Our range for gift shops and online sellers has no small figure that a child can both pose and play with for its light and sound.
We want a palm-sized posable toy robot for ages three and up, and ask for a design.

1. Volume: 100,000 a year.
2. Size: packed standing with its arms at its sides, it goes into a tray 130 mm high, 105 mm wide and 60 mm deep.
3. Weight: it should feel solid for its size, at 90 to 150 g with batteries.
4. Posing: by hand, at neck, shoulders, elbows, wrists, hips and knees. The head turns without end. An elbow bends by at least 80 degrees, a leg swings forward by 70 and a knee bends back by 40. Every pose must hold, a raised leg included.
5. Standing: unaided, legs straight, on a surface that slopes by 5 degrees in any direction.
6. Play: a touch on the head lights two eyes and plays one of six tunes. The supply is 4.5 V, for which our sound supplier sets up its chips.
7. Batteries: a parent can buy them anywhere and change them with a household screwdriver. The cover's fastener must not get lost.
8. Strength: a steady pull of 90 N on the head or a foot, and a twist of 45 mN·m at a knee or 30 mN·m at an elbow, do no damage.
9. Safety: EN 71 and EN IEC 62115, for indoor play.
10. Returns: our bench must be able to open the toy with hand tools and close it again.
11. Cost: at most 4.50 US dollars each, packed, at our factory gate.
12. Making: we are a general toy maker. We form and decorate plastics and metals, sew, print and pack, and have suppliers for machining, wood, sheet metal, rubber, springs, electronics and standard hardware.

The designer's answer:

**What the poses and the child ask**

The tray sets a figure about 117 mm high. A large head makes room for the electrics, but puts weight high up. I budget 26 g for the head, 36 g for the torso, 8 g for both arms, 2 g for the thighs and 42 g for the boots: 114 g.

- Raised leg: 22 g × 9.81 × 25 mm = 5.4 mN·m at the hip.
- Deep bow: 70 g lies about 30 mm above the hips, so 70 g × 9.81 × 30 mm / 2 = 10 mN·m at each hip.
- Child: 90 N along the leg or neck, and the twists at knee and elbow.

The hip therefore needs well over 10 mN·m of friction.

**Where the weight goes, and where the batteries go**

| Choice | Taken | Rejected, and why |
|---|---|---|
| Body | zinc torso and boots, plastic head and arms | All plastic comes to about 50 g, under the 90 g floor, and lifts the centre of mass from 44 to 66 mm. Zinc arms and head add cost and weight where neither helps. |
| Electrics | all in the head | Cells in the torso need wires through a neck that turns without end. |
| Cells | three LR44, 4.5 V | AAA cells are 44.5 mm long; the helmet is 40.4 mm wide inside. |
| Shoulders and hips | ball pressed by rubber | A ball in a tight bare cup depends on hundredths of a millimetre and loses its grip as it wears. Two crossed hinges add pieces. |
| Closing the shells | screws | Welding or glue is cheaper, but the returns bench could not open it. |

The cost aim settles the first row: zinc goes only where its mass does work. It also makes upper arm, thigh, hand, thumb and ear cap each one shape for both sides, which saves five mould designs.

**Friction that depends less on tolerances**

Each shoulder and hip has a 7 mm acetal ball. A nitrile pad, 5.5 mm across and 3.5 mm thick, is squeezed by 0.85 mm and pushes the ball into a conical seat. An error of 0.1 mm changes the squeeze by only an eighth. I expect about 18 N from the pad. The seat touches 23 degrees past the ball's equator, so it carries 18 / sin 23° = 46 N. With a friction coefficient of 0.2 at 3.2 mm radius, that is 30 mN·m when a limb spins about its stem and about 23 when it swings, before the rubber adds its share. I expect 40 to 50 mN·m in all.

The hinges use bought O-rings against a moulded face:

- Elbow: 4 × 1.5 mm ring, squeezed by about a quarter.
- Knee: 4 × 2 mm ring, squeezed by a quarter.
- Neck and wrists: 1 mm cord, squeezed by a fifth.

The shells close sideways over this rubber, so ramps at the parting lead the neck and wrist rings and the ball pads in.

The edges of the openings are the stops, except that a rib inside the boot stops the knee going forward. The hip goes 80 degrees forward and 45 back, the elbow bends by 90, and the knee goes 45 back and 15 forward.

**Pulling a leg**

The hip stem is 4.2 mm thick: 90 N / 13.9 mm² = 6.5 MPa. The ball wedges in its seat and pushes the torso halves apart with about 90 / (π × tan 23°) = 67 N, which three screws in zinc share with the shells.

Bending is worse. With the hip on its side stop, a sideways force on the sole has a 32 mm lever to the socket's mouth. 15 N × 32 mm / 7.3 mm³ = 66 MPa, about the yield of acetal. A thicker stem would take swing from a 7 mm ball, and 90 N from the side would need 4.2 mm × ∛(90 / 15) = 7.6 mm, more than the ball itself. So each hip needs a springy seat that lets the ball out unharmed before the stem yields, keeps the loose rubber pad in, and takes the ball back by hand; its snap has to be worked out and tested, and may cost some friction.

**A head that works alone**

The cells lie across the back of the helmet between two sprung contacts. One 1 mm board stands behind the visor with two red lamps 16 mm apart, and a black baffle keeps their light separate. A copper foil under the crown senses the touch. A 20 mm speaker sits behind vents in the rear shell, and a button beside it reaches the switch on the board. The voice chip drives the speaker directly, so I order it with two push-pull outputs good for 4.5 V / 32 ohm = 0.14 A. A single transistor would push the cone one way only, with half the swing, and pass a steady current that makes no sound but drains the cells. The model's supply note still has that transistor, and must be changed to match.

Five thin leads end in two keyed plugs. The four from the rear shell are gripped in a fork under the cell bay, with enough slack to seat their plug while the head is open. No lead crosses a joint.

The battery door hooks in by a tongue and closes with one M2 screw. The screw's thread is larger than the door's hole and its waist is smaller, so it stays in the door.

**Materials and processes at 100,000 a year**

| Pieces | Material | Process, and what it asks |
|---|---|---|
| Torso halves, boot halves | zinc | die-cast, painted; 1 mm walls, cored screw holes, bearing faces masked |
| Helmet halves, forearm halves, door, button | ABS | moulded; 1.5 mm helmet and 1.2 mm forearm walls, bosses in the front halves cored to the wall against sink marks |
| Visor frame, ear caps | ABS | moulded, painted |
| Chest panel, baffle, hands, thumbs | ABS | moulded in black |
| Lens | PC | moulded with a dark red tint |
| Neck post, upper arms, thighs | acetal | moulded; runs dry on zinc and ABS |
| Ball pads | nitrile rubber | die-cut from sheet, alike on both faces |
| Cell contacts | spring steel | stamped, nickel-plated |
| Touch foil | copper tape | blanked |
| Board | FR4 | etched and soldered |

Screws, rings, cells, speaker, switch, lamps and connectors are bought.

**Building and opening it**

1. Stake the chest panel into the front torso, and the visor frame over its lens into the front helmet.
2. Fit foil, baffle, board and button in the front helmet. Wire the rear helmet on the bench.
3. Seat the plugs, lay in the ear caps and neck post, and close the head with four screws.
4. Close each forearm round its upper arm and hand, and each boot round its thigh.
5. Lay pads, head and limbs in the front torso, and close it with three screws.
6. Fit cells and door, then try every joint, the eyes and the sound.

The bench reaches the electrics by four screws in the back of the head, with the body still closed.

**Check against the brief**

The springy hip seats are still missing from the model below, and the toy can't be released without them.

| Need | Verdict |
|---|---|
| Volume | Met: every made piece is moulded, cast, stamped, die-cut or etched. |
| Tray | Met: 117 mm high, about 92 mm over the hands with elbows half bent, about 49 mm deep. |
| 90 to 150 g | To be tested: 114 g budgeted; full 1 mm zinc walls may bring it near 130 g. |
| Ranges | Met: elbow 90 once the arm is turned clear of the body, hip 80 forward, knee 45 back; the neck has no stop. |
| Holding a pose | To be tested: the hip needs 10 mN·m and 40 to 50 is expected. For neck, elbows, wrists and knees, the friction of the rings has still to be worked out against the weight they hold. |
| 5 degree slope | Met on the budgeted masses: the heels reach 8 mm behind the hips, and 8 / 44 gives 10 degrees. The soles slope by their draft, so each boot stands on its seam; sideways, 11.8 / 44 gives 15 degrees. |
| Eyes, tunes, 4.5 V | To be tested, with the voice chip's pins first checked against its data sheet. |
| Batteries | Met for cells and fastener: LR44 is common, and the screw's 2 mm thread is held by a 1.7 mm hole. Screwdriver not shown: an M2 cross recess takes a size 0 tip, smaller than the usual household sizes 1 and 2, so the head needs a plain slot as well. |
| 90 N pull | Missed when a foot is pulled sideways: the stem yields at about 15 N. Pulled straight, to be tested: stem stress is low, but seats and screws need proof. Missed too when the head is pulled sideways at the crown, 48 mm above the collar: 90 N × 48 mm / 63 mm³ = 69 MPa in the neck post, about the yield of acetal. It needs a thicker journal, with ring, flanges and collar worked out to suit, before release. |
| Twists | Met: 45 N·mm / 7.3 mm³ = 6 MPa in the thigh, 30 / 7.8 = 4 MPa in the upper arm; the stops in boot and forearm take little more than 10 N. |
| EN 71, EN IEC 62115 | To be tested. |
| Opening | Met: shells and limbs are screwed. |
| 4.50 dollars | Not costed. Zinc only in torso and boots, shared limb parts and bought rings serve it, but pieces, bought parts, assembly and packing must be priced before tooling is ordered. |

Weak spot: a stem forced sideways against its stop yields at about 15 N on the sole, and nothing releases first.

design.py (build123d, millimetres) builds the pieces and their assembly, and ends with product, the parts list, where each made piece names the folder of its shop programs. Its other words: bodies: what moves as one, the first standing still; joins: how the copies of a body hold; joints: a tree, each at 0 in the pose drawn; holds_by: the pair that keeps a setting, or hand, or load; flexible: thin and springy; cables: drawn only; order: each copy with the way it comes from, and how far; show: about six seconds of the product at work; yearly: how many are made in a year; spec: the ratings, loads, sizes and flows of such a product; turn: leaves its place by turning; drives: what moves each axis; tools: tool points with their payload. Part 1 of 3:

FILE: design.py
"""Posable toy robot, 117 mm high: eleven friction joints, a die-cast body, and a head that lights and sounds when touched.

Every half shell is drawn with its parting face on z = 0, its outside toward +z and y up; those of the other hand are then mirrored.
"""

import math
from functools import cache
from itertools import accumulate

from build123d import *


# General
DRAFT, SLIGHT, LEAST = 1.5, 0.7, 0.5  # on most walls, on deep ones, and on bosses behind faces that show
FAR = 30  # past the outside of any half shell
RELIEF, BEVEL = 0.3, 0.35  # height of plates and depth of recesses, and the width of their sloping edges
GAP = 0.1  # round a fitted plate
PLAY = 0.2  # running clearance between mouldings
RING_CORD, RING_ROOM = 1, 0.75  # O-rings at neck and wrists, squeezed a fifth for friction once the far face bears
LEAD_IN, LEAD_IN_L, RING_CHAMFER = 0.4, 1.2, 0.25  # ramps at the parting and a chamfer on the bore, over which a shell closes on rubber

# Skeleton: heights above the floor, distances from the middle
EAR_Z = 92.5
NECK_Z = 68.8
SHOULDER_X, SHOULDER_Z = 16, 58.5
HIP_X, HIP_Z = 11.8, 35.1
KNEE_Y, KNEE_Z = -1.6, 19.8
ARM_STRAIGHT, ARM_BEND, ARM_BENT = 6.2, 18, 7.1  # upper arm: to its bend, the angle, on to the elbow
FOREARM_L = 15  # elbow to wrist

ARM_LIFT = {"Left": -2, "Right": 2}
WRIST_TURN = {"Left": 35, "Right": 12}
LEG_TURN = {"Left": 3, "Right": 0}
ELBOW_POSE = 45.5
SHOULDER_SWING = 25
ELBOW_SWING = 90
HIP_FORWARD, HIP_BACK, HIP_OUT, HIP_IN = 80, 45, 20, 14
KNEE_BACK, KNEE_FORWARD = 45, 15

# Screws: thread, head, head height, clearance hole, counterbore, pilot, boss, tube round the counterbore
SCREW_D, SCREW_HEAD, SCREW_HEAD_H = 2, 3.8, 1.66
SCREW_CLEAR, SCREW_WELL, SCREW_PILOT, SCREW_BOSS, SCREW_TUBE = 2.3, 4.2, 1.6, 4, 6.2
SHELL_SCREW_L, BOARD_SCREW_L, SHELL_SEAT = 6, 8, 2
ZINC_PILOT, SMALL_ZINC_PILOT, ZINC_DRAFT = 1.8, 1.55, 1  # cored holes for forming a thread in zinc: 0.9 of the screw at the mouth
SPIGOT = 0.8  # each front boss enters the rear tube
SMALL_D, SMALL_HEAD, SMALL_HEAD_H = 1.7, 3.2, 1.41
SMALL_CLEAR, SMALL_WELL, SMALL_PILOT, SMALL_BOSS, SMALL_TUBE = 1.9, 3.5, 1.35, 4, 5.5
LIMB_SCREW_L, THUMB_SCREW_L = 8, 5
TIP_ROOM = 0.8  # pilot beyond a screw's tip
PIN_D, PIN_L, PIN_POST, PIN_BOSS = 1.5, 2, 2, 3.5  # locating pins, the posts that carry them in zinc, and the bosses that take them
SHOW_WALL = 0.9  # of ribs and cored bosses behind the white faces, which would else sink

# Helmet: origin on the ear axis
HELMET = ((4, -22.8), (10.8, -22), (16.3, -19.8), (20.1, -16.4), (22.2, -11.6), (23.7, -5), (24.1, 1), (23.3, 7), (21.4, 12.6), (16.9, 18.9), (11.1, 22.4), (2, 24.3))  # radius, height
HELMET_FLAT = 21.7
HELMET_WALL = 1.5
CREST = ((0, 26), (17, 26), (17, 21), (13.5, 20.4), (10.6, 20.4), (8, 20.1), (4, 19), (0, 18.9))
GROOVE_Y, GROOVE_R, GROOVE_W, GROOVE_FLANK = 22.7, 45, 4, 40  # floor, its radius front to back, its width
BROW_DIMPLE = ((10.4, 18.4), (12.4, 18.8), (15.2, 16.2), (14, 15.6))
CHEEK = ((22.4, -0.4), (20.4, -3), (16.8, -6.9), (13.2, -9.7), (8.1, -11.8), (11.2, -19.4), (12.6, -23), (26, -23), (26, -0.4))
CHEEK_SET_BACK = 0.6  # its floor is the helmet set back by this, so it runs out toward the seam
SMILE, SMILE_DEEP = ((0, -14.3), (3.4, -13.9), (6.2, -12.9), (7, -14.2), (3.8, -15.8), (0, -16.3)), 0.5
LAND_Y, LAND_SLOPE, LAND_W, LAND_RIB_X = 21.3, 8, 5.6, 6.4  # the wall under the groove is flat inside; with a rib at each side it carries the touch foil
HELMET_SCREWS = ((13.8, 15), (-13.8, 15), (15.5, -13.3), (-15.5, -13.3))
WELL_LAND = 10  # blunts the knife edge at the mouth of each screw well
WEB, HELMET_BOSS = 1, 3.6  # a rib; the front bosses, which are cored down to the wall

# Visor
VISOR = ((0, 13.7, 75), (15.3, 11.1, 1.2), (18.7, 6.5, 0.8), (14.9, -4.7, 1.2), (4.3, -8.8, 0.8), (0, -6.4, 0.5))
VISOR_OPENING = ((0, 12.4, 62), (14.2, 9.3, 0.6), (16.7, 6, 0.6), (13.4, -3.3, 0.6), (4.8, -6.8, 0.4), (0, -1.4, 2.4))
VISOR_WINDOW = ((0, 8.6), (13, 8, 1), (15, 5.6, 1), (12, -2.2, 1), (0, -2.2))  # through the shell
FRAME_FACE, LENS_FACE, FRAME_BACK, LENS_BACK, LEDGE_BACK = 0.25, -0.2, -0.9, -1.9, -3.1  # levels from the helmet's surface
FRAME_PEGS = ((9, 11, 14.8), (-9, 11, 14.8), (9.5, -5.9, 16.8), (-9.5, -5.9, 16.8))  # x, y, height of the staking pad
PEG_D, PEG_HEAD, PEG_HEAD_H, PEG_PAD = 1.2, 2.2, 0.5, 3.4

# Ear cap: radius, height above the helmet's flat
EAR = ((12, 0), (11.8, 0.9), (10.9, 1.7), (6.7, 2.4), (6.4, 3.2), (5.3, 3.6), (4.5, 3.6), (4.3, 3.3), (2, 3.4), (1.6, 3.8), (0, 4))
EAR_ROOM = ((10.6, 0), (10.2, 0.6), (5.6, 1.3), (5.2, 2.1), (0, 2.3))
EAR_SECTOR, EAR_SECTORS = (7.4, 10, 46), 6  # inner and outer radius, angle
EAR_RIB = ((6, 0), (12.5, 0), (12.4, 0.9), (11.2, 2), (6, 2.9))
EAR_RIB_W = 1.8
EAR_TAB_Y, EAR_TAB_W, EAR_TAB_T, EAR_HOOK, EAR_GRIP = 7.5, 5, 1.3, 1.1, HELMET_WALL + 1.5 * GAP

# Electrics, seen from the back
BOARD = ((0, 7), (16.5, 7, 1), (16.5, -8, 2), (10, -15, 1), (0, -15))
BOARD_Z, BOARD_T = 10, 1  # its front, ahead of the parting
BOARD_SCREWS, BOARD_REST = ((7, -12), (-7, -12)), (14.8, -6)
EYES = ((8, 3), (-8, 3))
LED_PITCH, LEAD_HOLE = 2.54, 0.9  # 3 mm lamp
SOCKETS = {"Main": ((0, -11.4), 4), "Foil": ((13.1, 3), 2)}  # place and ways
SOCKET_PITCH, SOCKET_DEEP, SOCKET_H, SOCKET_SKIN, SOCKET_FLOOR, PLUG_TOP = 1, 2.9, 4.25, 0.4, 1.3, 6.3  # JST SH, top entry
PLUG_TIGHT = 0.04  # the friction lock at its ends
WIRE_D = 0.7  # 30 AWG
CLIP_Y, CLIP_Z, CLIP_L, CLIP_SLOT = -7, 2.2, 2.4, 1.4  # a fork under the cell bay that grips the four leads
BAFFLE = ((0, 9), (14, 9, 3), (16, 0, 3), (9.6, -15, 2), (0, -15))
BAFFLE_T, BAFFLE_OFF, EYE_BORE, EYE_TUBE, EYE_TUBE_L = 1, 1.5, 4.4, 6.6, 5.5
FOIL_W, FOIL_L, FOIL_T, FOIL_CORNER = 15, 10, 0.1, 3
SPEAKER_D, SPEAKER_H, SPEAKER_RIM, SPEAKER_RIM_H, SPEAKER_TRAY, SPEAKER_FLOOR, SPEAKER_CUP, SPEAKER_VENT = 20, 4, 1.6, 0.5, 2, 14.6, 10, 1.6  # 20 x 4 loudspeaker
SWITCH_W, SWITCH_H, SWITCH_BODY_H, SWITCH_BUTTON, SWITCH_LEGS, SWITCH_SPAN, SWITCH_TRAVEL = 6, 9.5, 3.5, 3.5, 4.5, 9, 0.25  # 6 x 6 tactile switch
SPEAKER_AT, SPEAKER_SEAT, SPEAKER_RING, SPEAKER_OPEN, SPEAKER_RIM_L = (0, 8.5), 11.5, 22.2, 18, 2.5
VENTS, VENT_W = ((9.8, 15), (12.4, 13.5), (15, 9.5)), 1.4  # height, length
BUTTON_AT, BUTTON_D, BUTTON_TOP, BUTTON_FLANGE, BUTTON_CORE, BUTTON_Z = (-12.5, 1.5), 4, 21.4, 5.3, 2.7, 13
BUTTON_GRIP, BUTTON_TIGHT = 3, 0.05  # it is pressed onto the plunger of the switch
BUTTON_SLACK = 0.5  # between its shoulder and the shell
CELL_D, CELL_H, CELLS = 11.6, 5.4, 3  # LR44 to IEC 60086, at its highest; 5 at its lowest
BAY_Y, BAY_Z, BAY_D, BAY_L, BAY_WALL = -9, 12, 12, 20.5, 1.1  # for three LR44 cells
BAY_STOPS = 16.5  # between the cheeks that stop the cells before a leaf is overbent
SIGN_X, SIGN_L, SIGN_W, SIGN_DEEP = 4.6, 3.6, 0.9, 0.25  # plus and minus in the floor of the bay
DOOR_EDGE, LEDGE_END = -17.6, -13.2  # its lower edge, and where the ledge under its sides ends
DOOR = ((0, 7.1), (2.8, 7.1, 3), (5.6, -2, 2), (12, -2, 3), (12, -13.6, 3), (6.8, DOOR_EDGE, 2), (0, DOOR_EDGE))
DOOR_T, DOOR_SCREW_AT, DOOR_LUG, DOOR_LUG_Z, DOOR_SEAT, DOOR_SCREW_L = 1.3, (0, 3.6), 6.1, 21, 22.1, 5
LUG_CHAMFER, LUG_RAMP = 0.5, 22  # the lug and the lower side of its pocket lead the door in as it swings
DOOR_PIVOT, DOOR_SWING = (0, DOOR_EDGE - PLAY, 18.9), 19  # it is hooked in by its tongue and swung shut
LEDGE_Z, TONGUE_W, TONGUE_L, TONGUE_T, TONGUE_STEM = 14.2, 11, 1.8, 1.5, 1.7  # the tongue lies under a square ledge
NUT_AF, NUT_H, NUT_WEB = 4, 1.6, 2.1  # ISO 4032 M2; the web over it has room for the whole thread of the loosened screw
NUT_LIP, NUT_LIP_BORE, NUT_LIP_T, NUT_COLLAR_BORE = 6.9, 2.8, 0.6, 4.9  # a collar that is staked over the nut
DOOR_HOLE, SCREW_WAIST, DOOR_THREAD_L = 1.7, 1.5, 1.8  # the screw is threaded through the door once, and stays in it
CONTACT_T, CONTACT_W, CONTACT_FOOT, CONTACT_TOP, CONTACT_CORNER, CONTACT_BEND_R = 0.3, 8, -10.2, 5.3, 0.5, 1.2  # foot and top from the axis of the bay
CONTACT_GROOVE, CONTACT_MOUTH = 0.6, 5  # a groove holds each edge of the plate; the leaf works in the mouth between them
TAB_W, TAB_L, TAB_SLOT, TAB_BEND = 2.4, 8, 0.8, 50  # its solder tab is bent over under the bay, and its eye stands 4 clear of the plastic
LEAF_W, LEAF_SLOT, LEAF_RELIEF, LEAF_ROOT, LEAF_L, LEAF_TIP = 3.6, 0.5, 0.25, -8.7, 10, 1.5
LEAF_RETURN, LEAF_FREE = 55, 7.5  # angles; each leaf is bent back by 1.35 with the highest cells and by 0.75 with the lowest

# Neck post: origin on the top of the collar
NECK_D, NECK_H = 11, 0.9
NECK_JOURNAL, NECK_JOURNAL_L, NECK_HEX, NECK_HEX_L, NECK_FLANGE, NECK_FLANGE_T, NECK_BORE = 9, 2.4, 8.4, 3, 11.4, 2, 5

# Torso: origin on the shoulder line. Rows: height, half width, depth, fullness
CHEST = ((-12.3, 12.4, 7.8, 0.9), (-10.2, 14.5, 9.3, 0.9), (-6.4, 16.6, 10.8, 0.9), (-2.5, 17.1, 11.3, 0.9), (1, 16.8, 11.1, 0.9), (3.6, 16, 10.3, 0.9), (5.7, 14.6, 9.1, 0.9), (7.3, 12.5, 7.8, 0.8), (8.2, 10, 6.7, 0.6), (8.6, 7, 5.5, 0.4))
BELLY = ((-26.1, 4.4, 2.8, 0.3), (-25.2, 7, 5, 0.3), (-23.4, 10, 7.1, 0.3), (-20.5, 12.4, 8.7, 0.3), (-17.5, 12.7, 9.2, 0.3), (-14.5, 12.3, 9.2, 0.3), (-10.5, 12.2, 9.3, 0.3), (-5, 12, 9.2, 0.3))
BACK = 0.9  # depth of the back to that of the front
TORSO_WALL = 1
RIB_ARCH = ((0, -7.7), (4.9, -7.7), (8, -10.3, 6), (11.1, -12, 2), (14, -11.8), (14, -15), (0, -15))
BELLY_PLATES = ((0.9, ((0, -7), (5.3, -7), (3.2, -10.3), (0, -10.3))),
                (0.6, ((0, -7), (7.4, -7), (7.4, -9.6), (4.2, -12.9), (0, -12.9))),
                (0.3, ((0, -7), (9.2, -7), (9.2, -11.6), (8.8, -13.3), (7.8, -14.6), (3.9, -14.6), (3, -15.7), (0, -15.7))))
FLANK_PLATE = ((10.3, -10.6), (14, -10.6), (14, -14.5), (10.3, -14.5))
BUCKLE = ((0, -16.4), (4, -16.4), (0, -19.3))
PELVIS = ((0, -20.2), (6.9, -15.2), (11.2, -15.2), (12.2, -16.3), (10.6, -19.4), (8.2, -21.9), (4.4, -24.7), (3.4, -25.2), (3.4, -28), (0, -28))
GROIN = ((4.7, -25.5), (7.9, -23.2), (9, -24), (9, -28), (4.7, -28))
PELVIS_H, PELVIS_DOT_AT, PELVIS_DOT = 0.5, (8.4, -17.7), 2.9
YOKE = ((0, 10), (7.8, 10), (7.4, 8.6), (3.5, 6.6), (0, 6.6))
COLLAR_D, COLLAR_FOOT, COLLAR_Y = 12.8, 14.2, 7.2
PANEL = ((0, 4.4), (6.3, 4.4, 0.5), (7.8, 6.2, 1.5), (11.6, 6.6, 5), (15.2, 3.4, 6), (16.5, -1.5, 10), (16.3, -4.9, 1), (13.4, -5.6, 4), (10.1, -4.5, 0.6), (4.8, -7.4, 0.5), (0, -7.4))
PANEL_FACE, PANEL_BACK, PANEL_EDGE_Z = 0.1, -1.1, 5.2
PANEL_FOCUS = -15  # its edges lean toward this point
PANEL_BEAD = ((0, 5.2), (5.9, 5.2), (7.5, 6.9), (10.1, 7.2), (12.6, 6.5), (14.7, 4.6), (13, 0), (15.8, -5.7), (13.6, -6.3), (10.2, -5.3), (5.2, -8.1), (4, -6.5), (0, -6.5))
PANEL_BOSS_Y, PANEL_BOSS = -1, ((3.3, 10.6), (3.2, 11.6), (2.9, 11.9), (2.5, 11.9), (2.2, 11.5), (1.9, 11.5), (1.6, 11.9), (0.9, 12.2), (0, 12.3), (0, 10.6))
PANEL_PEGS = ((5.5, -4, 8), (-5.5, -4, 8))
SHOULDER_BOSS, SHOULDER_FACE = 9.6, 18.2
LOBE_AT, LOBE_R, LOBE_FOOT = (11.6, -21.5), 6.3, -26.5
LOBE_RIBS, LOBE_RIB_W, LOBE_RIB_H, LOBE_RIB_FROM = (84, 62, 40, 18, -4, -26), 1.7, 0.45, 4.7
TORSO_SCREWS = ((4.2, 1.6), (-4.2, 1.6), (0, -20.5))
BALL_D, SOCKET_WALL = 7, 0.9  # each stem keeps its full size up to its ball
BALL_CORE, BALL_WEB, BALL_CORE_OFF = 1.8, 1.6, 0.6  # each ball is cored from both sides, away from its stem and its seat
SEAT_ANGLE = 23  # past its equator, where the ball bears on the conical seat of its socket
LINER_D, LINER_T, LINER_SQUEEZE = 5.5, 3.5, 0.85  # NBR sheet of 70 Shore A; it presses with 18 N, for 40 to 50 N mm of friction
LINER_BACK = BALL_D / 2 - LINER_SQUEEZE + LINER_T  # from the ball's centre
LINER_POCKET, CRADLE_CORE = 6, 4  # the liner has room to bulge; at the shoulders it lies across a core hole

# Upper arm: origin in the ball
ARM_D, ARM_RIB_D, ARM_RIB_W = 4.3, 5.6, 1.4
ARM_RIBS = (4.8, 1.4, 3)  # from the ball; then two from the bend
ELBOW_D = 7.2
ELBOW_W, ELBOW_PIVOT, ELBOW_SPAN, ELBOW_CORE, ELBOW_SEAT = 3.6, 3.8, 7.8, 2, 6.3  # the knuckle, its two stubs, and the tube that its ring bears on
ELBOW_RING, ELBOW_CORD, ELBOW_RING_ROOM = 4, 1.5, 1.1  # O-ring beside the knuckle, squeezed by a quarter

# Forearm: origin at the wrist. Rows: height, inner edge, outer edge, depth, fullness
FOREARM = ((0, -5.4, 5.4, 5.4, -0.1), (1.3, -7, 7.8, 6.5, -0.1), (3.4, -8.2, 9.4, 7.3, -0.1), (6.5, -8.7, 9.5, 7.6, -0.1), (10, -8.4, 8.9, 7.4, 0), (13.5, -7.4, 7.7, 6.7, 0.1), (16.2, -6.3, 5.8, 5.9, 0.3), (18.1, -5.3, 3.2, 5.1, 0.45), (20.1, -4.2, 0.4, 4.3, 0.6))
FOREARM_WALL = 1.2
FOREARM_BEVEL = ((-0.8, 21), (-9.1, 8))  # the slanted mouth on its inner side
ARMOUR = ((4, 16.6), (8, 17.4), (12, 17.4), (12, 0.6), (-10, 0.6), (-10, 1.8), (-4.8, 1.8), (-2.6, 2.8), (-1.7, 11.9))
ARM_PLATE = ((-0.3, 4.4), (4.4, 5), (4.1, 11.9), (1.8, 11.9), (-0.1, 10))
ARM_BARS, ARM_BAR = ((2.2, 6.3), (2.2, 8.2), (2.3, 10.1)), (2.7, 1.1)
INNER_PLATE = ((-10, 3.6), (-6.6, 3.6), (-5.4, 4.3), (-4.9, 5.6), (-5.2, 7), (-6.4, 7.8), (-10, 7.8))
FOREARM_SCREW_AT, FOREARM_SEAT = (-2.2, 9.6), 4.2
FOREARM_PINS = ((6.2, 5), (-5.4, 4.6))
WRIST_D, WRIST_L, WRIST_HEAD, WRIST_HEAD_T = 3.5, 2.6, 5.8, 1.3

# Hand: origin at the wrist, fingers toward -y, thumb toward -z
CUFF_D = 11.2
PALM = ((-6, -5.3), (-3.8, -5.4), (-2, -5.45), (2.6, -6.1), (6, -6.1))  # z, y
THUMB_SEAT = ((2.2, -2), (5.7, -5))  # x, z
THUMB_SCREW_Y, THUMB_SCREW_SEAT = -2.8, -3.2
FINGER_Y, FINGER_R, FINGER_SPREAD = -4.2, 4.5, 50
FINGER_LEAN, FINGER_CURL, FINGER_L = -1, 26, 7.4
FINGER_ROOT = ((0.9, -1), (1.05, 0.9), (1.3, 1.4), (1.3, 4.2), (1.1, 4.8), (1.1, 5.2), (1.25, 5.5), (1.25, 5.8), (1, 6.2), (1, FINGER_L))  # radius, length; round knuckles
FINGER_TIP, FINGER_TIP_L, KNUCKLE_D = 1.9, 1.8, 2.6
THUMB_AT, THUMB_LEAN, THUMB_CURL, THUMB_L = (-4.4, -5.1), 18, -14, 5
THUMB_ROOT = ((1.2, -0.4), (1.25, 0.7), (1.4, 1.3), (1.4, 2.8), (1.05, 3.6), (1.05, THUMB_L))
THUMB_TIP, THUMB_TIP_L = 2.2, 1.7

# Thigh: origin on the knee axis, x backward
THIGH_D, THIGH_COLLAR, THIGH_COLLAR_Y = 4.2, 5.7, 9.3
KNEE_R, KNEE_W, KNEE_HUB, KNEE_PIVOT, KNEE_SKIRT = 7, 6.6, 7.6, 3.8, 25  # the skirt's angle below level
KNEE_GROOVES, KNEE_GROOVE_W, KNEE_GROOVE_H = (-1.2, 1.2), 0.7, 0.22
KNEE_RIM, KNEE_WEB = 1.3, 1.6
KNEE_RING, KNEE_CORD, KNEE_RING_ROOM, KNEE_GLAND = 4, 2, 1.45, 8.8  # O-ring beside the hub, squeezed by a quarter

# Boot: origin on the floor under the hip, x backward. Rows: height, front, back, half width, fullness
FOOT = ((0, -23.6, 8, 8.2, 0.9), (1.6, -24, 7.9, 8.6, 0.9), (3.4, -23.7, 7.7, 8.65, 0.9), (5, -22.4, 7.5, 8.45, 0.8), (7, -19.9, 7.1, 8.15, 0.65), (9, -17.3, 6.3, 7.65, 0.5), (10.5, -15.2, 5.2, 6.9, 0.35), (11.8, -12.8, 3.4, 5.6, 0.2))
SHIN = ((6, -15, 5, 7.3, 0.55), (11.8, -14, 5.3, 7.6, 0.55), (17, -12.3, 4.9, 7.6, 0.55), (20, -11, 4.5, 7.2, 0.55), (22.6, -9.5, 3.9, 6.4, 0.55), (25, -7.5, 2.9, 5, 0.55), (26.5, -5.8, 1.8, 3.7, 0.55), (27.4, -4.2, 0.5, 2.3, 0.55))
BOOT_TOP = 26.2  # a flat on each cheek, which would else end in a knife edge
BOOT_WALL = 1
STRAP, STRAP_H = ((-21, 13), (-21, 9.6), (-17.6, 9.2), (-13.2, 7.3), (-10.8, 3.2), (-3, 3.2), (3, 3.2), (6.5, 3.2), (9, 3.2), (9, 13)), 0.45
WELT = ((-13, 0.7), (-11.6, 2.2), (-3, 2.2), (3, 2.2), (6.5, 2.2), (9, 2.2), (9, 0.7), (6.5, 0.7), (3, 0.7), (-3, 0.7))
INSTEP = ((0, 17.1), (3.7, 17.1), (5.4, 11.8), (0, 11.8))  # seen from the front
TOE_STRIP, TOE_STRIP_H = ((0, 10), (5.2, 10), (4.6, 6.2), (3.7, 4), (3, 0.6), (0, 0.6)), 0.3  # seen from the front
BOOT_VENTS, BOOT_VENT_W = (((-9.2, 19.6), (-5.8, 17.6)), ((-7.6, 22), (-4.4, 20.1)), ((-5.8, 24.2), (-3.4, 22.8))), 1.2
ANKLE_AT = (-2, 12.5)
ANKLE = ((5.7, 0), (5.5, 7.5), (5.1, 10.1), (4.8, 10.4), (4, 10.4), (3.8, 10.1), (3.3, 10.1), (3.1, 10.4), (1.2, 10.4), (0, 9.9))  # radius, height
ANKLE_ROOM = 9.2
SOLE_SCREW_AT, BOOT_SEAT = (-7.8, 4.7), 4.4
BOOT_PINS = ((-18, 2.4), (4.4, 2.4))
KNEE_SLOT = 2.7  # its front edge, above the knee
KNEE_STOP_T = 1.2


def tan(degrees):
    return math.tan(math.radians(degrees))


def polar(length, degrees, start=(0, 0)):
    return start[0] + length * math.cos(math.radians(degrees)), start[1] + length * math.sin(math.radians(degrees))


def flipped(points):
    return tuple((-p[0], *p[1:]) for p in points)


def whole(half):
    """A symmetric outline from its right half."""
    return [p for p in (*half, *flipped([p for p in half[::-1] if p[0]])) if p[0] or len(p) > 2 or p[1] not in (half[1][1], half[-2][1])]


def outline(points, grow=0.0):
    """A face through points (x, y) or (x, y, corner radius), grown all round."""
    corners = [Vector(p[:2]) for p in points]
    runs = list(zip(corners[-1:] + corners, corners, corners[1:] + corners[:1]))
    sense = math.copysign(1, sum(a.cross(b).Z for a, b, _ in runs))
    moved, radii = [], []
    for (a, b, c), p in zip(runs, points):
        n, m = (way.normalized().rotate(Axis.Z, -90 * sense) for way in (b - a, c - b))
        moved.append(b + (n + m) * (grow / (1 + n.dot(m))))
        radii.append(p[2] + grow * math.copysign(1, n.cross(m).Z * sense) if len(p) > 2 else 0)
    face = Face(Wire.make_polygon(moved if sense > 0 else moved[::-1]))
    for corner, radius in zip(moved, radii):
        if radius > 0.05:
            face = face.fillet_2d(radius, [face.vertices().sort_by_distance(corner)[0]])
    return face


def prism(face, z0=0.0, z1=FAR):
    return Solid.extrude(Pos(Z=z0) * face, (0, 0, z1 - z0))


def flared(points, grow=0.0, z0=0.0, draft=SLIGHT):
    """An outline, grown all round at z0, that widens upward by its draft."""
    return Solid.make_loft([Pos(Z=z) * outline(points, grow + (z - z0) * tan(draft)).outer_wire() for z in (z0, FAR)], ruled=True)


def slot(a, b, width):
    """A slot's face, with its end centres at a and b."""
    way = Vector(b) - Vector(a)
    side, tip = way.normalized().rotate(Axis.Z, 90) * width / 2, way.normalized() * width / 2
    a, b = Vector(a), Vector(b)
    return Face(Wire([Edge.make_line(a - side, b - side), Edge.make_three_point_arc(b - side, b + tip, b + side), Edge.make_line(b + side, a + side), Edge.make_three_point_arc(a + side, a - tip, a - side)]))


def bar(a, b, width):
    """The corners of a bar from a to b."""
    side = (Vector(b) - Vector(a)).normalized().rotate(Axis.Z, 90) * width / 2
    return [Vector(a) - side, Vector(b) - side, Vector(b) + side, Vector(a) + side]


def disc(at, d):
    return Face(Wire.make_circle(d / 2, Plane((*at, 0))))


def turned(profile, at=Plane.XY):
    """A round solid about the z of a plane, from its profile (radius, height)."""
    ends = [(0, p[1]) for p in (profile[-1], profile[0]) if p[0]]
    return at.location * Solid.revolve(Face(Wire.make_polygon([(r, 0, h) for r, h in (*profile, *ends)])), 360, Axis.Z)


def plates(level, *faces):
    """Square-edged plates: the outlines, up to the surface of a body."""
    return [s for face in faces for s in (level & prism(face)).solids()]


def recesses(level, *tools):
    """Tools for square-edged recesses: what stands above the surface of a body."""
    return [s for tool in tools for s in (tool - level).solids()]


def relief(ground, level, step, *outlines):
    """Plates that rise by step from the body ground to the body level, or with a negative step the tools for recesses.

    Their edges are bevelled, and run smoothly through any point at which the outline turns by less than 30 degrees.
    """
    tools = []
    for points in outlines:
        corners = [Vector(p) for p in points]
        sense = math.copysign(1, sum(a.cross(b).Z for a, b in zip(corners, corners[1:] + corners[:1])))
        path = [p for a, b in zip(corners, corners[1:] + corners[:1]) for p in (a, (a + b) / 2)]
        rings, sharp = ([], [], [], []), []
        for k, (a, b, c) in enumerate(zip(path[-1:] + path, path, path[1:] + path[:1])):
            n, m = (way.normalized().rotate(Axis.Z, -90 * sense) for way in (b - a, c - b))
            out = (n + m) * (math.copysign(BEVEL, step) / (1 + n.dot(m)))
            hits = ground.find_intersection_points(Axis((b.X, b.Y, FAR), (0, 0, -1)))
            spot, normal = hits[0] if hits else (b, Vector(0, 0, 1))
            rise = (abs(step) + out.dot(normal)) / max(normal.Z, 0.35)
            z, rise = spot.Z + step / 2 / max(normal.Z, 0.35), max(rise, 0.2)
            for ring, shift, height in zip(rings, (out, out, -out, -out), (-3, z - rise, z + rise, FAR)):
                ring.append(b + shift + Vector(0, 0, height))
            if n.get_angle(m) > 30:
                sharp.append(k)
        sharp = sharp or [0, len(path) // 2]
        runs = list(zip(sharp, sharp[1:] + [sharp[0] + len(path)]))
        steps = [0, *accumulate((b - a).length for a, b in zip(path * 2, (path * 2)[1:]))]
        wires = [Wire([Edge.make_spline((ring * 2)[i:j + 1], parameters=steps[i:j + 1]) for i, j in runs]) for ring in rings]
        tool = Solid.make_loft(wires, ruled=True)
        tools += (tool & level if step > 0 else tool - level).solids()
    return tools


class Post(BasePartObject):
    """A boss, pin or hole along z: d across at z0, and widening by its draft toward z1."""

    def __init__(self, d, z0, z1=FAR, draft=DRAFT, mode=Mode.ADD):
        super().__init__(turned(((d / 2, z0), (d / 2 + abs(z1 - z0) * tan(draft), z1))), mode=mode)


class Tube(BasePartObject):
    """A boss that is cored down to the wall it stands on: d and bore across at z0, each with its draft."""

    def __init__(self, d, bore, z0, draft=LEAST, mode=Mode.ADD):
        more = (FAR - z0) * tan(draft)
        wall = Plane.XZ * outline(((bore / 2, z0), (d / 2, z0), (d / 2 + more, FAR), (bore / 2 - more, FAR)))
        super().__init__(Solid.revolve(wall, 360, Axis.Z), mode=mode)


class Rib(BasePartObject):
    """A rib or block from a to b, with its tip at z0 and draft on all four sides."""

    def __init__(self, a, b, width, z0=0.0, z1=FAR, draft=DRAFT, mode=Mode.ADD):
        way, high = Vector(b) - Vector(a), z1 - z0
        more = high * tan(draft)
        frame = Plane(Vector(*a, z0), x_dir=way, z_dir=(0, 0, 1))
        rings = [Wire.make_polygon([(-g, -width / 2 - g, h), (way.length + g, -width / 2 - g, h), (way.length + g, width / 2 + g, h), (-g, width / 2 + g, h)]) for g, h in ((0, 0), (more, high))]
        faces = [Face(w) for w in rings] + [Face(Wire.make_polygon([p @ 0, p @ 1, q @ 1, q @ 0])) for p, q in zip(rings[0].edges(), rings[1].edges())]
        super().__init__(frame.location * Solid(Shell(faces)).fix(), mode=mode)


@cache
def blob(rows, grow=0.0, depth=1.0, square=False):
    """Half of a rounded body, lofted through rows (y, x0, x1, height, fullness), or (y, half width, height, fullness).

    Fullness 0 is nearly an ellipse, 1 a rounded box, with tighter corners if square. grow moves the surface out; all of it leaves the parting with draft.
    """
    rows = [(r[0], *((-r[1], r[1]) if len(r) == 4 else r[1:3]), r[-2] * depth, r[-1]) for r in rows]
    middle, half = (rows[0][0] + rows[-1][0]) / 2, (rows[-1][0] - rows[0][0]) / 2
    sections = []
    for k, row in enumerate(rows):
        before, after, full = rows[max(k - 1, 0)], rows[min(k + 1, len(rows) - 1)], row[4]
        along = (row[0] - middle) / half
        slopes = [(after[i] - before[i]) / (after[0] - before[0]) for i in (1, 2, 3)]
        x0, x1, high = (v + grow * (way * math.hypot(1, s) + s * along) for v, s, way in zip(row[1:4], slopes, (-1, 1, 1)))
        rise, inset = high * (0.8 + full * 4 / 15), (x1 - x0) * 0.3 * (1 - full)
        crown, lean = (8 * high - rise) / 7 if square else 1.6 * high - rise / 2, tan(DRAFT)
        side = [(0, 0), (lean * rise, rise), *[(lean * crown + inset, crown)] * (1 + square)]
        poles = [(x0 + x, z) for x, z in side] + [(x1 - x, z) for x, z in side[::-1]]
        points = [Vector(x, row[0] + along * (grow - lean * z), z) for x, z in poles]
        sections.append(Wire([Edge.make_bezier(*points), Edge.make_line(points[-1], points[0])]))
    return Solid.make_loft(sections)


def shell(skin, hollow, *pins):
    """A half shell: its skin, less what the core forms, with the pins that stand beyond the parting."""
    with BuildPart() as half:
        add(skin)
        add(hollow, mode=Mode.SUBTRACT)
        if pins:
            add(pins)
    return half.part


def ramp(at, width):
    """A lead-in for rubber that bears on the plane at: it opens toward the parting, on the side of the plane's z."""
    return Solid.extrude(Face(Wire.make_polygon([at.origin + at.z_dir * deep + Vector(0, 0, z) - at.y_dir * width / 2 for deep, z in ((LEAD_IN, 0), (-LEAD_IN / 2, 0), (-LEAD_IN / 2, 1.5 * LEAD_IN_L))])), at.y_dir * width)


def spigots(places, boss, pilot):
    """The tips of the front bosses, which enter the rear tubes and locate the two halves."""
    r, pilot = boss / 2, pilot / 2
    ring = Face(Wire.make_polygon([(x, 0, z) for x, z in ((pilot, 0), (r, 0), (r, 0.3 - SPIGOT), (r - 0.3, -SPIGOT), (pilot + 0.2, -SPIGOT), (pilot, 0.3 - SPIGOT))]))
    return [Pos(*at) * Solid.revolve(ring, 360, Axis.Z) for at in places]


def pins(places):
    return [Pos(*at) * turned(((PIN_D / 2, 0), (PIN_D / 2 - 0.03, 0.3 - PIN_L), (PIN_D / 2 - 0.3, -PIN_L))) for at in places]


def pegs(places, top, staked):
    """Pegs from inside a plate down through their pads: staked to a head, or as moulded with the same volume."""
    r, head = PEG_D / 2, PEG_HEAD / 2
    end = ((r, 0), (head, 0), (head, -PEG_HEAD_H)) if staked else ((r, -PEG_HEAD_H * (head / r) ** 2),)
    return [s for x, y, z in places for s in (top & Pos(x, y, z) * turned(((r, FAR), *end))).solids()]


# Head

@cache
def helmet(grow=0.0, flats=True):
    """Half of the helmet's plain body, with a flat for each ear."""
    curve = Edge.make_spline(list(map(Vector, HELMET)))
    points = [Vector(p) + curve.tangent_at(Vector(p)).rotate(Axis.Z, -90) * grow for p in HELMET]
    ends = [points[-1], Vector(0, points[-1].Y), Vector(0, points[0].Y), points[0]]
    flat = HELMET_FLAT + min(grow, 0)
    with BuildPart() as body:
        revolve(Face(Wire([Edge.make_spline(points), *Wire.make_polygon(ends, close=False).edges()])), Axis((0, 0, 0), (0, -1, 0)), 180)
        if flats:
            Rib((-flat, 0), (flat, 0), 2 * FAR, draft=-SLIGHT, mode=Mode.INTERSECT)
    return body.part


@cache
def helmet_dome():
    """What both shells share outside: the body, the crest and the groove along the crown."""
    with BuildPart() as dome:
        add(helmet())
        add(relief(helmet(), helmet(RELIEF), RELIEF, whole(CREST)))
        flank = 4 * tan(GROOVE_FLANK)
        groove = outline(whole(((GROOVE_W / 2 + flank, GROOVE_Y + 4), (GROOVE_W / 2, GROOVE_Y, 1.5))))
        axis = Axis((0, GROOVE_Y - GROOVE_R, 0), (1, 0, 0))
        revolve(groove.rotate(axis, -5), axis, 35, mode=Mode.SUBTRACT)
    return dome.part


def neck_hex(grow=0.0):
    """The hexagon by which the helmet holds the neck post, with two corners on the parting."""
    corner = (NECK_HEX + 2 * grow) / math.sqrt(3)
    return outline([polar(corner, 60 * k) for k in range(6)])


@cache
def helmet_room():
    """What both shells share inside: the room, the land under the crown, the floor round the neck, the seats of neck and ears."""
    neck = Plane((0, NECK_Z - EAR_Z, 0), x_dir=(1, 0, 0), z_dir=(0, 1, 0))
    with BuildPart() as room:
        add(helmet(-HELMET_WALL))
        keel = outline(whole(((LAND_W / 2 + 4 * tan(GROOVE_FLANK), 4), (LAND_W / 2, 0))))
        extrude(Pos(0, LAND_Y) * Rot(X=LAND_SLOPE) * keel.moved(Location((0, 0, -1))), FAR, dir=Vector(0, -tan(LAND_SLOPE), 1), mode=Mode.SUBTRACT)
        split(bisect_by=Plane((0, neck.origin.Y + NECK_H + NECK_HEX_L - GAP / 2, 0), z_dir=(0, 1, -tan(DRAFT))))
        add(neck.location * prism(neck_hex(GAP), 0, NECK_H + NECK_HEX_L + 0.5))
        add(turned(neck_flange(NECK_H + NECK_HEX_L, 1, GAP), neck))
        for y in (EAR_TAB_Y, -EAR_TAB_Y):  # notches for the tabs of the ear caps
            Rib((-FAR, y), (FAR, y), EAR_TAB_T + 2 * GAP, 0, EAR_TAB_W / 2 + GAP, draft=0)
    return room.part


@cache
def helmet_front_skin():
    with BuildPart() as skin:
        add(helmet_dome())
        add(relief(helmet(flats=False), Pos(Z=-CHEEK_SET_BACK) * helmet(GAP, flats=False), -RELIEF, CHEEK, flipped(CHEEK)), mode=Mode.SUBTRACT)
        add(relief(helmet(), helmet(-RELIEF), -RELIEF, BROW_DIMPLE, flipped(BROW_DIMPLE)), mode=Mode.SUBTRACT)
        add(relief(helmet(), helmet(-SMILE_DEEP), -SMILE_DEEP, whole(SMILE)), mode=Mode.SUBTRACT)
        add(recesses(helmet(LENS_BACK), flared(whole(VISOR), GAP, BOARD_Z)), mode=Mode.SUBTRACT)
    return skin.part


def boss_webs(places, reach=7):
    """Lines from the wall of each boss straight out to the wall of the shell."""
    return [[polar(r, math.degrees(math.atan2(at[1], at[0])), at) for r in (HELMET_BOSS / 2 - 0.3, reach)] for at in places]


@cache
def helmet_front_hollow():
    boss_z = BOARD_Z + BAFFLE_OFF + BAFFLE_T
    with BuildPart() as hollow:
        add(helmet_room())
        add(recesses(helmet(LEDGE_BACK), flared(whole(VISOR), 1.3, BOARD_Z)), mode=Mode.SUBTRACT)  # ledge for the lens
        for x, y, z in FRAME_PEGS:
            with Locations((x, y)):
                Post(PEG_PAD, z, mode=Mode.SUBTRACT)
                Post(PEG_D + PLAY, z, draft=0)
        add(flared(whole(VISOR_WINDOW), 0, BOARD_Z, -SLIGHT))
        for a, b in boss_webs(HELMET_SCREWS):
            Rib(a, b, SHOW_WALL, SPIGOT, draft=LEAST, mode=Mode.SUBTRACT)
        with Locations(*HELMET_SCREWS):
            Tube(HELMET_BOSS, SCREW_PILOT, 0, mode=Mode.SUBTRACT)
        for x in (LAND_RIB_X, -LAND_RIB_X):  # ribs under the edges of the touch foil
            extrude(Plane.ZY.offset(-x) * outline(((0, LAND_Y), (FAR, LAND_Y - FAR * tan(LAND_SLOPE)), (FAR, FAR), (0, FAR))), SHOW_WALL / 2, both=True, mode=Mode.SUBTRACT)
        for x, y in (BOARD_REST, *flipped([BOARD_REST])):  # the board rests on these when the button is pushed
            Rib((x, y), (math.copysign(FAR, x), y), WEB, BOARD_Z, draft=SLIGHT, mode=Mode.SUBTRACT)
        with Locations(*BOARD_SCREWS):
            Tube(HELMET_BOSS, SCREW_PILOT, boss_z, mode=Mode.SUBTRACT)
    return hollow.part


def make_helmet_front():
    return shell(helmet_front_skin(), helmet_front_hollow(), *spigots(HELMET_SCREWS, HELMET_BOSS, SCREW_PILOT))


def bay(grow=0.0):
    """The trough for the cells, open to the back."""
    r, lean = BAY_D / 2 + grow, tan(SLIGHT)
    with BuildPart() as trough:
        with BuildSketch(Plane.YZ):
            with BuildLine():
                ThreePointArc((BAY_Y - r, BAY_Z), (BAY_Y, BAY_Z - r), (BAY_Y + r, BAY_Z))
                Polyline((BAY_Y + r, BAY_Z), (BAY_Y + r + lean * (FAR - BAY_Z), FAR), (BAY_Y - r - lean * (FAR - BAY_Z), FAR), (BAY_Y - r, BAY_Z))
            make_face()
        extrude(amount=FAR, both=True)
        end = BAY_STOPS / 2 + grow - lean * BAY_Z
        Rib((-end, BAY_Y), (end, BAY_Y), FAR, draft=SLIGHT, mode=Mode.INTERSECT)
    return trough.part


FOOT_Z = BAY_Z + CONTACT_FOOT  # the floor that a contact stands on
FOOT_X = BAY_L / 2 + CONTACT_FOOT * tan(SLIGHT)  # and the wall behind it, at that floor


def signs():
    """Plus and minus, sunk in the floor of the bay at the ends where they belong."""
    strokes = [((x - SIGN_L / 2, BAY_Y), (x + SIGN_L / 2, BAY_Y)) for x in (SIGN_X, -SIGN_X)] + [((SIGN_X, BAY_Y - SIGN_L / 2), (SIGN_X, BAY_Y + SIGN_L / 2))]
    return [bay(SIGN_DEEP) & prism(outline([(p.X, p.Y) for p in bar(a, b, SIGN_W)]), 0, BAY_Z) for a, b in strokes]


@cache
def helmet_rear_skin():
    with BuildPart() as skin:
        add(helmet_dome())
        add(recesses(helmet(-DOOR_T - GAP / 2), flared(whole(DOOR), GAP, BAY_Z)), mode=Mode.SUBTRACT)
        add(bay(), mode=Mode.SUBTRACT)
        for stroke in signs():
            add(stroke, mode=Mode.SUBTRACT)
        for way in (1, -1):  # at each end, grooves for the plate of a contact and a mouth for its leaf
            Rib((way * (FOOT_X - CONTACT_GROOVE), BAY_Y), (way * FOOT_X, BAY_Y), CONTACT_W + GAP, FOOT_Z, draft=SLIGHT, mode=Mode.SUBTRACT)
            Rib((way * (BAY_STOPS / 2 - 0.5), BAY_Y), (way * (FOOT_X - CONTACT_GROOVE / 2), BAY_Y), CONTACT_MOUTH, FOOT_Z, draft=SLIGHT, mode=Mode.SUBTRACT)
        Rib((0, DOOR_EDGE + 1), (0, BAY_Y - 4), TONGUE_W + 2 * PLAY, LEDGE_Z - TONGUE_T - 0.4, draft=SLIGHT, mode=Mode.SUBTRACT)  # a notch in which the door's tongue swings
        with Locations(DOOR_SCREW_AT):
            Post(DOOR_LUG + 3 * PLAY, DOOR_LUG_Z, draft=0, mode=Mode.SUBTRACT)
        mouth = Pos(Z=DOOR_LUG_Z) * disc(DOOR_SCREW_AT, DOOR_LUG + 2 * PLAY)
        add(Solid.extrude(mouth, (0, -3 * tan(LUG_RAMP), 3)), mode=Mode.SUBTRACT)
        with Locations(*HELMET_SCREWS):
            Post(SCREW_WELL, SHELL_SEAT, draft=SLIGHT, mode=Mode.SUBTRACT)
        with Locations(*(web[0] for web in boss_webs(HELMET_SCREWS))):
            Post(SCREW_WELL - PLAY, WELL_LAND, draft=SLIGHT, mode=Mode.SUBTRACT)
    return skin.part


@cache
def helmet_rear_hollow():
    nut_z = DOOR_LUG_Z - NUT_WEB
    lower_edge = Plane.ZY.location * prism(outline(((0, LEDGE_END + PLAY), (FAR + 1, LEDGE_END - PLAY), (FAR + 1, -FAR), (0, -FAR))), -FAR, FAR)
    with BuildPart() as hollow:
        add(helmet_room())
        add(recesses(helmet(-DOOR_T - BAY_WALL), flared(whole(DOOR), 1.2, BAY_Z - 1) - lower_edge), mode=Mode.SUBTRACT)  # ledge for the door
        Rib((0, DOOR_EDGE), (0, -FAR), TONGUE_W + 2.4, LEDGE_Z, mode=Mode.SUBTRACT)  # and a square one for its tongue
        add(flared(whole(DOOR), PLAY, BAY_Z + 1, -SLIGHT) & Pos(Y=-GAP) * lower_edge)  # its lower edge swings, and has no ledge in its way
        Rib((0, DOOR_EDGE), (0, DOOR_EDGE - TONGUE_L - GAP), TONGUE_W + 2 * PLAY, LEDGE_Z, BAY_Z - 3, draft=-SLIGHT)
        add(bay(BAY_WALL), mode=Mode.SUBTRACT)
        for way in (1, -1):  # round the contacts, and the fork for the leads
            Rib((way * (BAY_STOPS / 2 - 0.5 - BAY_WALL), BAY_Y), (way * (FOOT_X + BAY_WALL), BAY_Y), CONTACT_W + 2 * BAY_WALL, FOOT_Z - BAY_WALL, draft=SLIGHT, mode=Mode.SUBTRACT)
            x = way * (CLIP_SLOT + WEB) / 2
            Rib((x, CLIP_Y - CLIP_L / 2), (x, CLIP_Y + CLIP_L / 2), WEB, CLIP_Z, BAY_Z, draft=LEAST, mode=Mode.SUBTRACT)
        rim_z = SPEAKER_SEAT - SPEAKER_RIM_L
        ring = ((SPEAKER_RING / 2, rim_z), (SPEAKER_RING / 2 + 0.25, FAR), (SPEAKER_OPEN / 2 - 0.25, FAR), (SPEAKER_OPEN / 2, SPEAKER_SEAT), (SPEAKER_D / 2 + GAP, SPEAKER_SEAT), (SPEAKER_D / 2 + PLAY, rim_z))
        revolve(Pos(*SPEAKER_AT) * (Plane.XZ * outline(ring)), Axis((*SPEAKER_AT, 0), (0, 0, 1)), mode=Mode.SUBTRACT)
        for y, length in VENTS:
            add(prism(slot((VENT_W / 2 - length / 2, y), (length / 2 - VENT_W / 2, y), VENT_W), SPEAKER_SEAT + 3))
        with Locations(DOOR_SCREW_AT):
            Post(DOOR_LUG + 2.4, nut_z - NUT_H, mode=Mode.SUBTRACT)
            Post(SCREW_CLEAR, nut_z, draft=0)
        with BuildSketch(Plane.XY.offset(nut_z)):
            with Locations(DOOR_SCREW_AT):
                RegularPolygon(NUT_AF / 2 + GAP, 6, major_radius=False)
        extrude(amount=-NUT_H)
        guide_z, bore = BUTTON_Z + BUTTON_SLACK, BUTTON_D / 2 + 0.25
        Rib(BUTTON_AT, Vector(BUTTON_AT) + (Vector(SPEAKER_AT) - Vector(BUTTON_AT)).normalized() * 4, 2.4, guide_z + 1, draft=SLIGHT, mode=Mode.SUBTRACT)
        with Locations(BUTTON_AT):
            Post(BUTTON_D + 2.2, guide_z, draft=SLIGHT, mode=Mode.SUBTRACT)
        add(Pos(*BUTTON_AT) * turned(((bore + 0.35, guide_z), (bore, guide_z + 0.6), (bore - 0.2, FAR))))  # flared, to find the button
        for way in (1, -1):  # slots for the tabs of the contacts
            Rib((way * FOOT_X, BAY_Y), (way * (FOOT_X - TAB_SLOT), BAY_Y), TAB_W + 2 * PLAY, 0, FOOT_Z + 0.5, draft=0)
        for a, b in boss_webs(HELMET_SCREWS):
            Rib(a, b, WEB, SPIGOT, draft=SLIGHT, mode=Mode.SUBTRACT)
        with Locations(*HELMET_SCREWS):
            Post(SCREW_TUBE, 0, draft=SLIGHT, mode=Mode.SUBTRACT)
            Post(HELMET_BOSS + PLAY, 0, SPIGOT, draft=-DRAFT)
            Post(SCREW_CLEAR, 0, SHELL_SEAT + 1, draft=0)
    return hollow.part


def nut_lip(staked):
    """Holds the door's nut in its pocket: staked flat, or as moulded, a collar of the same volume."""
    bore, z = NUT_LIP_BORE if staked else NUT_COLLAR_BORE, DOOR_LUG_Z - NUT_WEB - NUT_H
    high = NUT_LIP_T * (NUT_LIP ** 2 - NUT_LIP_BORE ** 2) / (NUT_LIP ** 2 - bore ** 2)
    return prism(disc(DOOR_SCREW_AT, NUT_LIP) - disc(DOOR_SCREW_AT, bore), z - high, z)


def make_helmet_rear(staked=True):
    return shell(helmet_rear_skin(), helmet_rear_hollow(), nut_lip(staked))


def make_visor_frame(staked=True):
    with BuildPart() as frame:
        add(plates(helmet(FRAME_FACE), outline(whole(VISOR)) - outline(whole(VISOR_OPENING))))
        add(helmet(FRAME_BACK), mode=Mode.SUBTRACT)
        add(pegs(FRAME_PEGS, helmet(LENS_FACE), staked))
    return frame.part


def make_lens():
    with BuildPart() as lens:
        add(plates(helmet(FRAME_BACK), outline(whole(VISOR))))
        for x, y, _ in FRAME_PEGS:  # notches for the pegs of the frame
            add(prism(slot((x, y), (x, y + math.copysign(3, y)), PEG_D + PLAY)), mode=Mode.SUBTRACT)
        add(plates(helmet(LENS_FACE), outline(whole(VISOR_OPENING), -GAP)))
        add(helmet(LENS_BACK), mode=Mode.SUBTRACT)
    return lens.part


def make_ear_cap():
    inner, outer, angle = EAR_SECTOR
    hook_z = -EAR_GRIP
    with BuildPart() as ear:
        add(turned(EAR))
        floor = Pos(Z=-RELIEF) * turned(EAR)
        with BuildSketch(mode=Mode.PRIVATE) as sectors:
            Circle(outer)
            Circle(inner, mode=Mode.SUBTRACT)
            with PolarLocations(outer, EAR_SECTORS):
                Rectangle(outer, (inner + outer) * tan((360 / EAR_SECTORS - angle) / 2), mode=Mode.SUBTRACT)
        add(recesses(floor, *map(prism, sectors.faces())), mode=Mode.SUBTRACT)
        with BuildSketch(Plane.XZ):  # a rib to the front and one to the back
            add(outline(EAR_RIB))
            mirror(about=Plane.YZ)
        extrude(amount=EAR_RIB_W / 2, both=True)
        add(turned(EAR_ROOM), mode=Mode.SUBTRACT)
        near, far = EAR_TAB_Y - EAR_TAB_T / 2, EAR_TAB_Y + EAR_TAB_T / 2
        with BuildSketch(Plane.YZ):  # two tabs that hook behind the helmet's wall
            add(outline(((near, 1.4), (EAR_ROOM[0][0], 0.9), EAR_ROOM[0], (far, 0), (far, hook_z), (far + EAR_HOOK, hook_z), (far + EAR_HOOK, hook_z - 0.7), (far + EAR_HOOK - 0.4, hook_z - 1.1), (near + 0.1, hook_z - 1.1))))
            mirror(about=Plane.YZ)
        extrude(amount=EAR_TAB_W / 2, both=True)
    return ear.part


def make_baffle():
    with BuildPart() as baffle:
        extrude(outline(whole(BAFFLE)), BAFFLE_T)
        with Locations(*BOARD_SCREWS):
            Post(SCREW_BOSS + 0.4, -BAFFLE_OFF, 0)
            Post(SCREW_CLEAR, -BAFFLE_OFF, BAFFLE_T, draft=0, mode=Mode.SUBTRACT)
        with Locations(*EYES):
            Post(EYE_TUBE, EYE_TUBE_L, 0, draft=1)
            Post(EYE_BORE, 0, EYE_TUBE_L, draft=1, mode=Mode.SUBTRACT)
    return baffle.part

def make_board():
    with BuildPart() as board:
        with BuildSketch():
            add(outline(whole(BOARD)))
            with Locations(*BOARD_SCREWS):
                Circle((SCREW_D + PLAY) / 2, mode=Mode.SUBTRACT)
            with Locations(*EYES), GridLocations(0, LED_PITCH, 1, 2):
                Circle(LEAD_HOLE / 2, mode=Mode.SUBTRACT)
        extrude(amount=BOARD_T)
    return board.part


def make_touch_foil():
    with BuildPart() as foil:
        with BuildSketch():
            RectangleRounded(FOIL_W, FOIL_L, FOIL_CORNER)
        extrude(amount=FOIL_T)
    return foil.part


def tongue():
    """The hook at the door's lower edge, as (y, z): its top is square to the ledge, and its heel clears the cells as it swings."""
    top, tip, back = LEDGE_Z - GAP / 2, DOOR_EDGE - TONGUE_L, DOOR_EDGE + TONGUE_STEM
    foot = top - TONGUE_T
    return (back + 0.1, 22), (back, top), (back - 0.7, foot), (tip + 0.3, foot), (tip, foot + 0.3), (tip, top - 0.25), (tip + 0.25, top), (DOOR_EDGE - 0.05, top), (DOOR_EDGE + 0.05, 22)


def make_door():
    with BuildPart() as door:
        add(plates(helmet(), outline(whole(DOOR))))
        add(helmet(-DOOR_T), mode=Mode.SUBTRACT)
        inside = helmet(-DOOR_T / 2)
        r = DOOR_LUG / 2
        add(Pos(*DOOR_SCREW_AT, DOOR_LUG_Z) * turned(((r - LUG_CHAMFER, 0), (r, LUG_CHAMFER), (r, 2))))
        add(inside & prism(slot((-CELL_H - 1.5, BAY_Y), (CELL_H + 1.5, BAY_Y), WEB), BAY_Z + BAY_D / 2))  # keeps the cells down
        add(inside & Plane.YZ.location * prism(outline(tongue()), -TONGUE_W / 2, TONGUE_W / 2))
        with Locations(DOOR_SCREW_AT):
            Post(SCREW_WELL + GAP, DOOR_SEAT, mode=Mode.SUBTRACT)
            Post(DOOR_HOLE, DOOR_LUG_Z, draft=0, mode=Mode.SUBTRACT)
    return door.part


BUTTON_L = BUTTON_Z + BOARD_Z - BOARD_T - SWITCH_H  # from its shoulder to the top of the plunger
BUTTON_FOOT = -BUTTON_L - BUTTON_GRIP
BUTTON_HUB = BUTTON_FLANGE - 2 * BUTTON_FOOT * tan(SLIGHT)


def make_button():
    top, r, grip = BUTTON_TOP - BUTTON_Z, BUTTON_D / 2, (SWITCH_BUTTON - BUTTON_TIGHT) / 2
    with BuildPart() as button:
        add(turned(((r - 0.1, top), (r, 0), (BUTTON_FLANGE / 2, 0), (BUTTON_HUB / 2, BUTTON_FOOT))))
        fillet(button.edges().sort_by(Axis.Z)[-1], 0.8)
        add(turned(((grip + 0.3, BUTTON_FOOT), (grip, BUTTON_FOOT + 0.3), (grip, -BUTTON_L), (BUTTON_CORE / 2, -BUTTON_L), (BUTTON_CORE / 2 - 0.15, -1.2))), mode=Mode.SUBTRACT)
    return button.part


def leaf_angle():
    """The slope at which the leaf's crest just reaches the cells."""
    reach, angle = (BAY_L - CELLS * CELL_H) / 2 - CONTACT_T, 0.0
    for _ in range(20):
        angle = math.asin((reach - (2 * CONTACT_BEND_R + CONTACT_T) * (1 - math.cos(angle))) / LEAF_L)
    return math.degrees(angle)


BEND_MIDDLE = CONTACT_BEND_R + CONTACT_T / 2
LEAF_FLAT = LEAF_L + LEAF_TIP + math.radians(leaf_angle() + LEAF_RETURN) * BEND_MIDDLE
TAB_FOLD = CONTACT_FOOT - BAY_WALL + 0.55  # the bend begins in the slot, so that the tab bears on its edge
TAB_FOOT = TAB_L + TAB_FOLD - CONTACT_FOOT - math.radians(TAB_BEND) * BEND_MIDDLE
TAB_EYE = Pos(TAB_FOLD, 0, CONTACT_T / 2 + BEND_MIDDLE) * Rot(Y=TAB_BEND) * Pos(TAB_W / 2 - TAB_FOOT, 0, -BEND_MIDDLE)


def make_cell_contact(folded=True):
    """A plate with a long lanced leaf; its tab goes through the floor of the bay and is bent over under it."""
    rise, tab_end = leaf_angle(), TAB_FOLD if folded else CONTACT_FOOT - TAB_L
    with BuildPart() as contact:
        with BuildSketch():
            with Locations((CONTACT_FOOT, 0)):
                RectangleRounded(CONTACT_TOP - CONTACT_FOOT, CONTACT_W, CONTACT_CORNER, align=(Align.MIN, Align.CENTER))
                Rectangle(CONTACT_FOOT - tab_end, TAB_W, align=(Align.MAX, Align.CENTER))
            with Locations((LEAF_ROOT - LEAF_RELIEF, 0)):
                Rectangle(LEAF_RELIEF + LEAF_FLAT + LEAF_SLOT, LEAF_W + 2 * LEAF_SLOT, align=(Align.MIN, Align.CENTER), mode=Mode.SUBTRACT)
                Rectangle(LEAF_RELIEF, LEAF_W, align=(Align.MIN, Align.CENTER))
        extrude(amount=CONTACT_T)
        with BuildLine(Plane.XZ) as leaf:
            root = JernArc((LEAF_ROOT, CONTACT_T / 2), (1, 0), BEND_MIDDLE, rise)
            arm = Line(root @ 1, root @ 1 + (root % 1) * LEAF_L)
            crest = JernArc(arm @ 1, arm % 1, BEND_MIDDLE, -LEAF_RETURN)
            Line(crest @ 1, crest @ 1 + (crest % 1) * LEAF_TIP)
        with BuildSketch(Plane.YZ.offset(LEAF_ROOT)):
            Rectangle(LEAF_W, CONTACT_T, align=(Align.CENTER, Align.MIN))
        sweep(path=leaf.line)
        if folded:
            with BuildLine(Plane.XZ) as tab:
                fold = JernArc((TAB_FOLD, CONTACT_T / 2), (-1, 0), BEND_MIDDLE, -TAB_BEND)
                Line(fold @ 1, fold @ 1 + (fold % 1) * TAB_FOOT)
            with BuildSketch(Plane.YZ.offset(TAB_FOLD)):
                Rectangle(TAB_W, CONTACT_T, align=(Align.CENTER, Align.MIN))
            sweep(path=tab.line)
        with Locations(TAB_EYE if folded else (tab_end + TAB_W / 2, 0)):
            Hole(LEAD_HOLE / 2, 2 * CONTACT_T)
    return contact.part


def neck_flange(z, way, grow=0.0, thick=NECK_FLANGE_T):
    """The profile of a flange of the neck post that starts at z; its faces slope, for draft."""
    r = NECK_FLANGE / 2 + grow
    return (NECK_BORE / 2, z - way * (0.1 + grow)), (r, z - way * grow), (r, z + way * (thick + grow)), (NECK_BORE / 2, z + way * (thick + 0.1 + grow))


def make_neck_post():
    top, bottom = NECK_H + NECK_HEX_L, -NECK_JOURNAL_L - RING_ROOM
    with BuildPart() as post:
        add(turned(((NECK_JOURNAL / 2, bottom), (NECK_JOURNAL / 2, 0), (NECK_D / 2, 0.05), (NECK_D / 2, NECK_H - 0.05), (NECK_BORE / 2, NECK_H))))
        extrude(neck_hex(), top)
        add([turned(neck_flange(top, 1)), turned(neck_flange(bottom, -1))])
        Post(NECK_BORE + GAP, bottom - NECK_FLANGE_T - 0.2, draft=SLIGHT, mode=Mode.SUBTRACT)
    return post.part


# Torso

HIP_Y = HIP_Z - SHOULDER_Z
COLLAR_TOP = NECK_Z - SHOULDER_Z
UPRIGHT = Plane((0, 0, 0), x_dir=(0, 0, -1), z_dir=(0, 1, 0))  # for round shapes about y, with their seam behind the parting


def sideways(x, way):
    """The plane of a round shape that starts at x on the shoulder line and points outward."""
    return Plane((way * x, 0, 0), x_dir=(0, 0, -1), z_dir=(way, 0, 0))


@cache
def hip_lobe(way):
    at = (way * LOBE_AT[0], LOBE_AT[1])
    ribs = [slot(*(polar(r, 90 + way * (a - 90), at) for r in (LOBE_RIB_FROM + LOBE_RIB_W / 2, LOBE_R + 2)), LOBE_RIB_W) for a in LOBE_RIBS]
    with BuildPart() as lobe:
        add(Pos(*at) * Solid.make_sphere(LOBE_R, angle1=0))
        add([Pos(*at) * Solid.make_sphere(LOBE_R + LOBE_RIB_H) & Solid.extrude_taper(rib, (0, 0, LOBE_R), 1) for rib in ribs])
        split(bisect_by=Plane((0, LOBE_FOOT, 0), z_dir=(0, 1, -tan(DRAFT))))  # no points beside the thigh
    return lobe.part


def panel_cone(grow=0.0):
    """The chest panel's outline, along rays from a point behind the chest: its edges stand nearly square to the surface."""
    points = whole(PANEL)
    heights = [max([PANEL_EDGE_Z, *(hit.Z for hit, _ in blob(CHEST).find_intersection_points(Axis((*p[:2], FAR), (0, 0, -1))))]) for p in points]
    section = lambda z: Pos(Z=z) * outline([tuple(v * (z - PANEL_FOCUS) / (h - PANEL_FOCUS) for v in p) for p, h in zip(points, heights)], grow)
    return Solid.make_loft([section(z).outer_wire() for z in (PANEL_EDGE_Z, FAR / 2)], ruled=True)
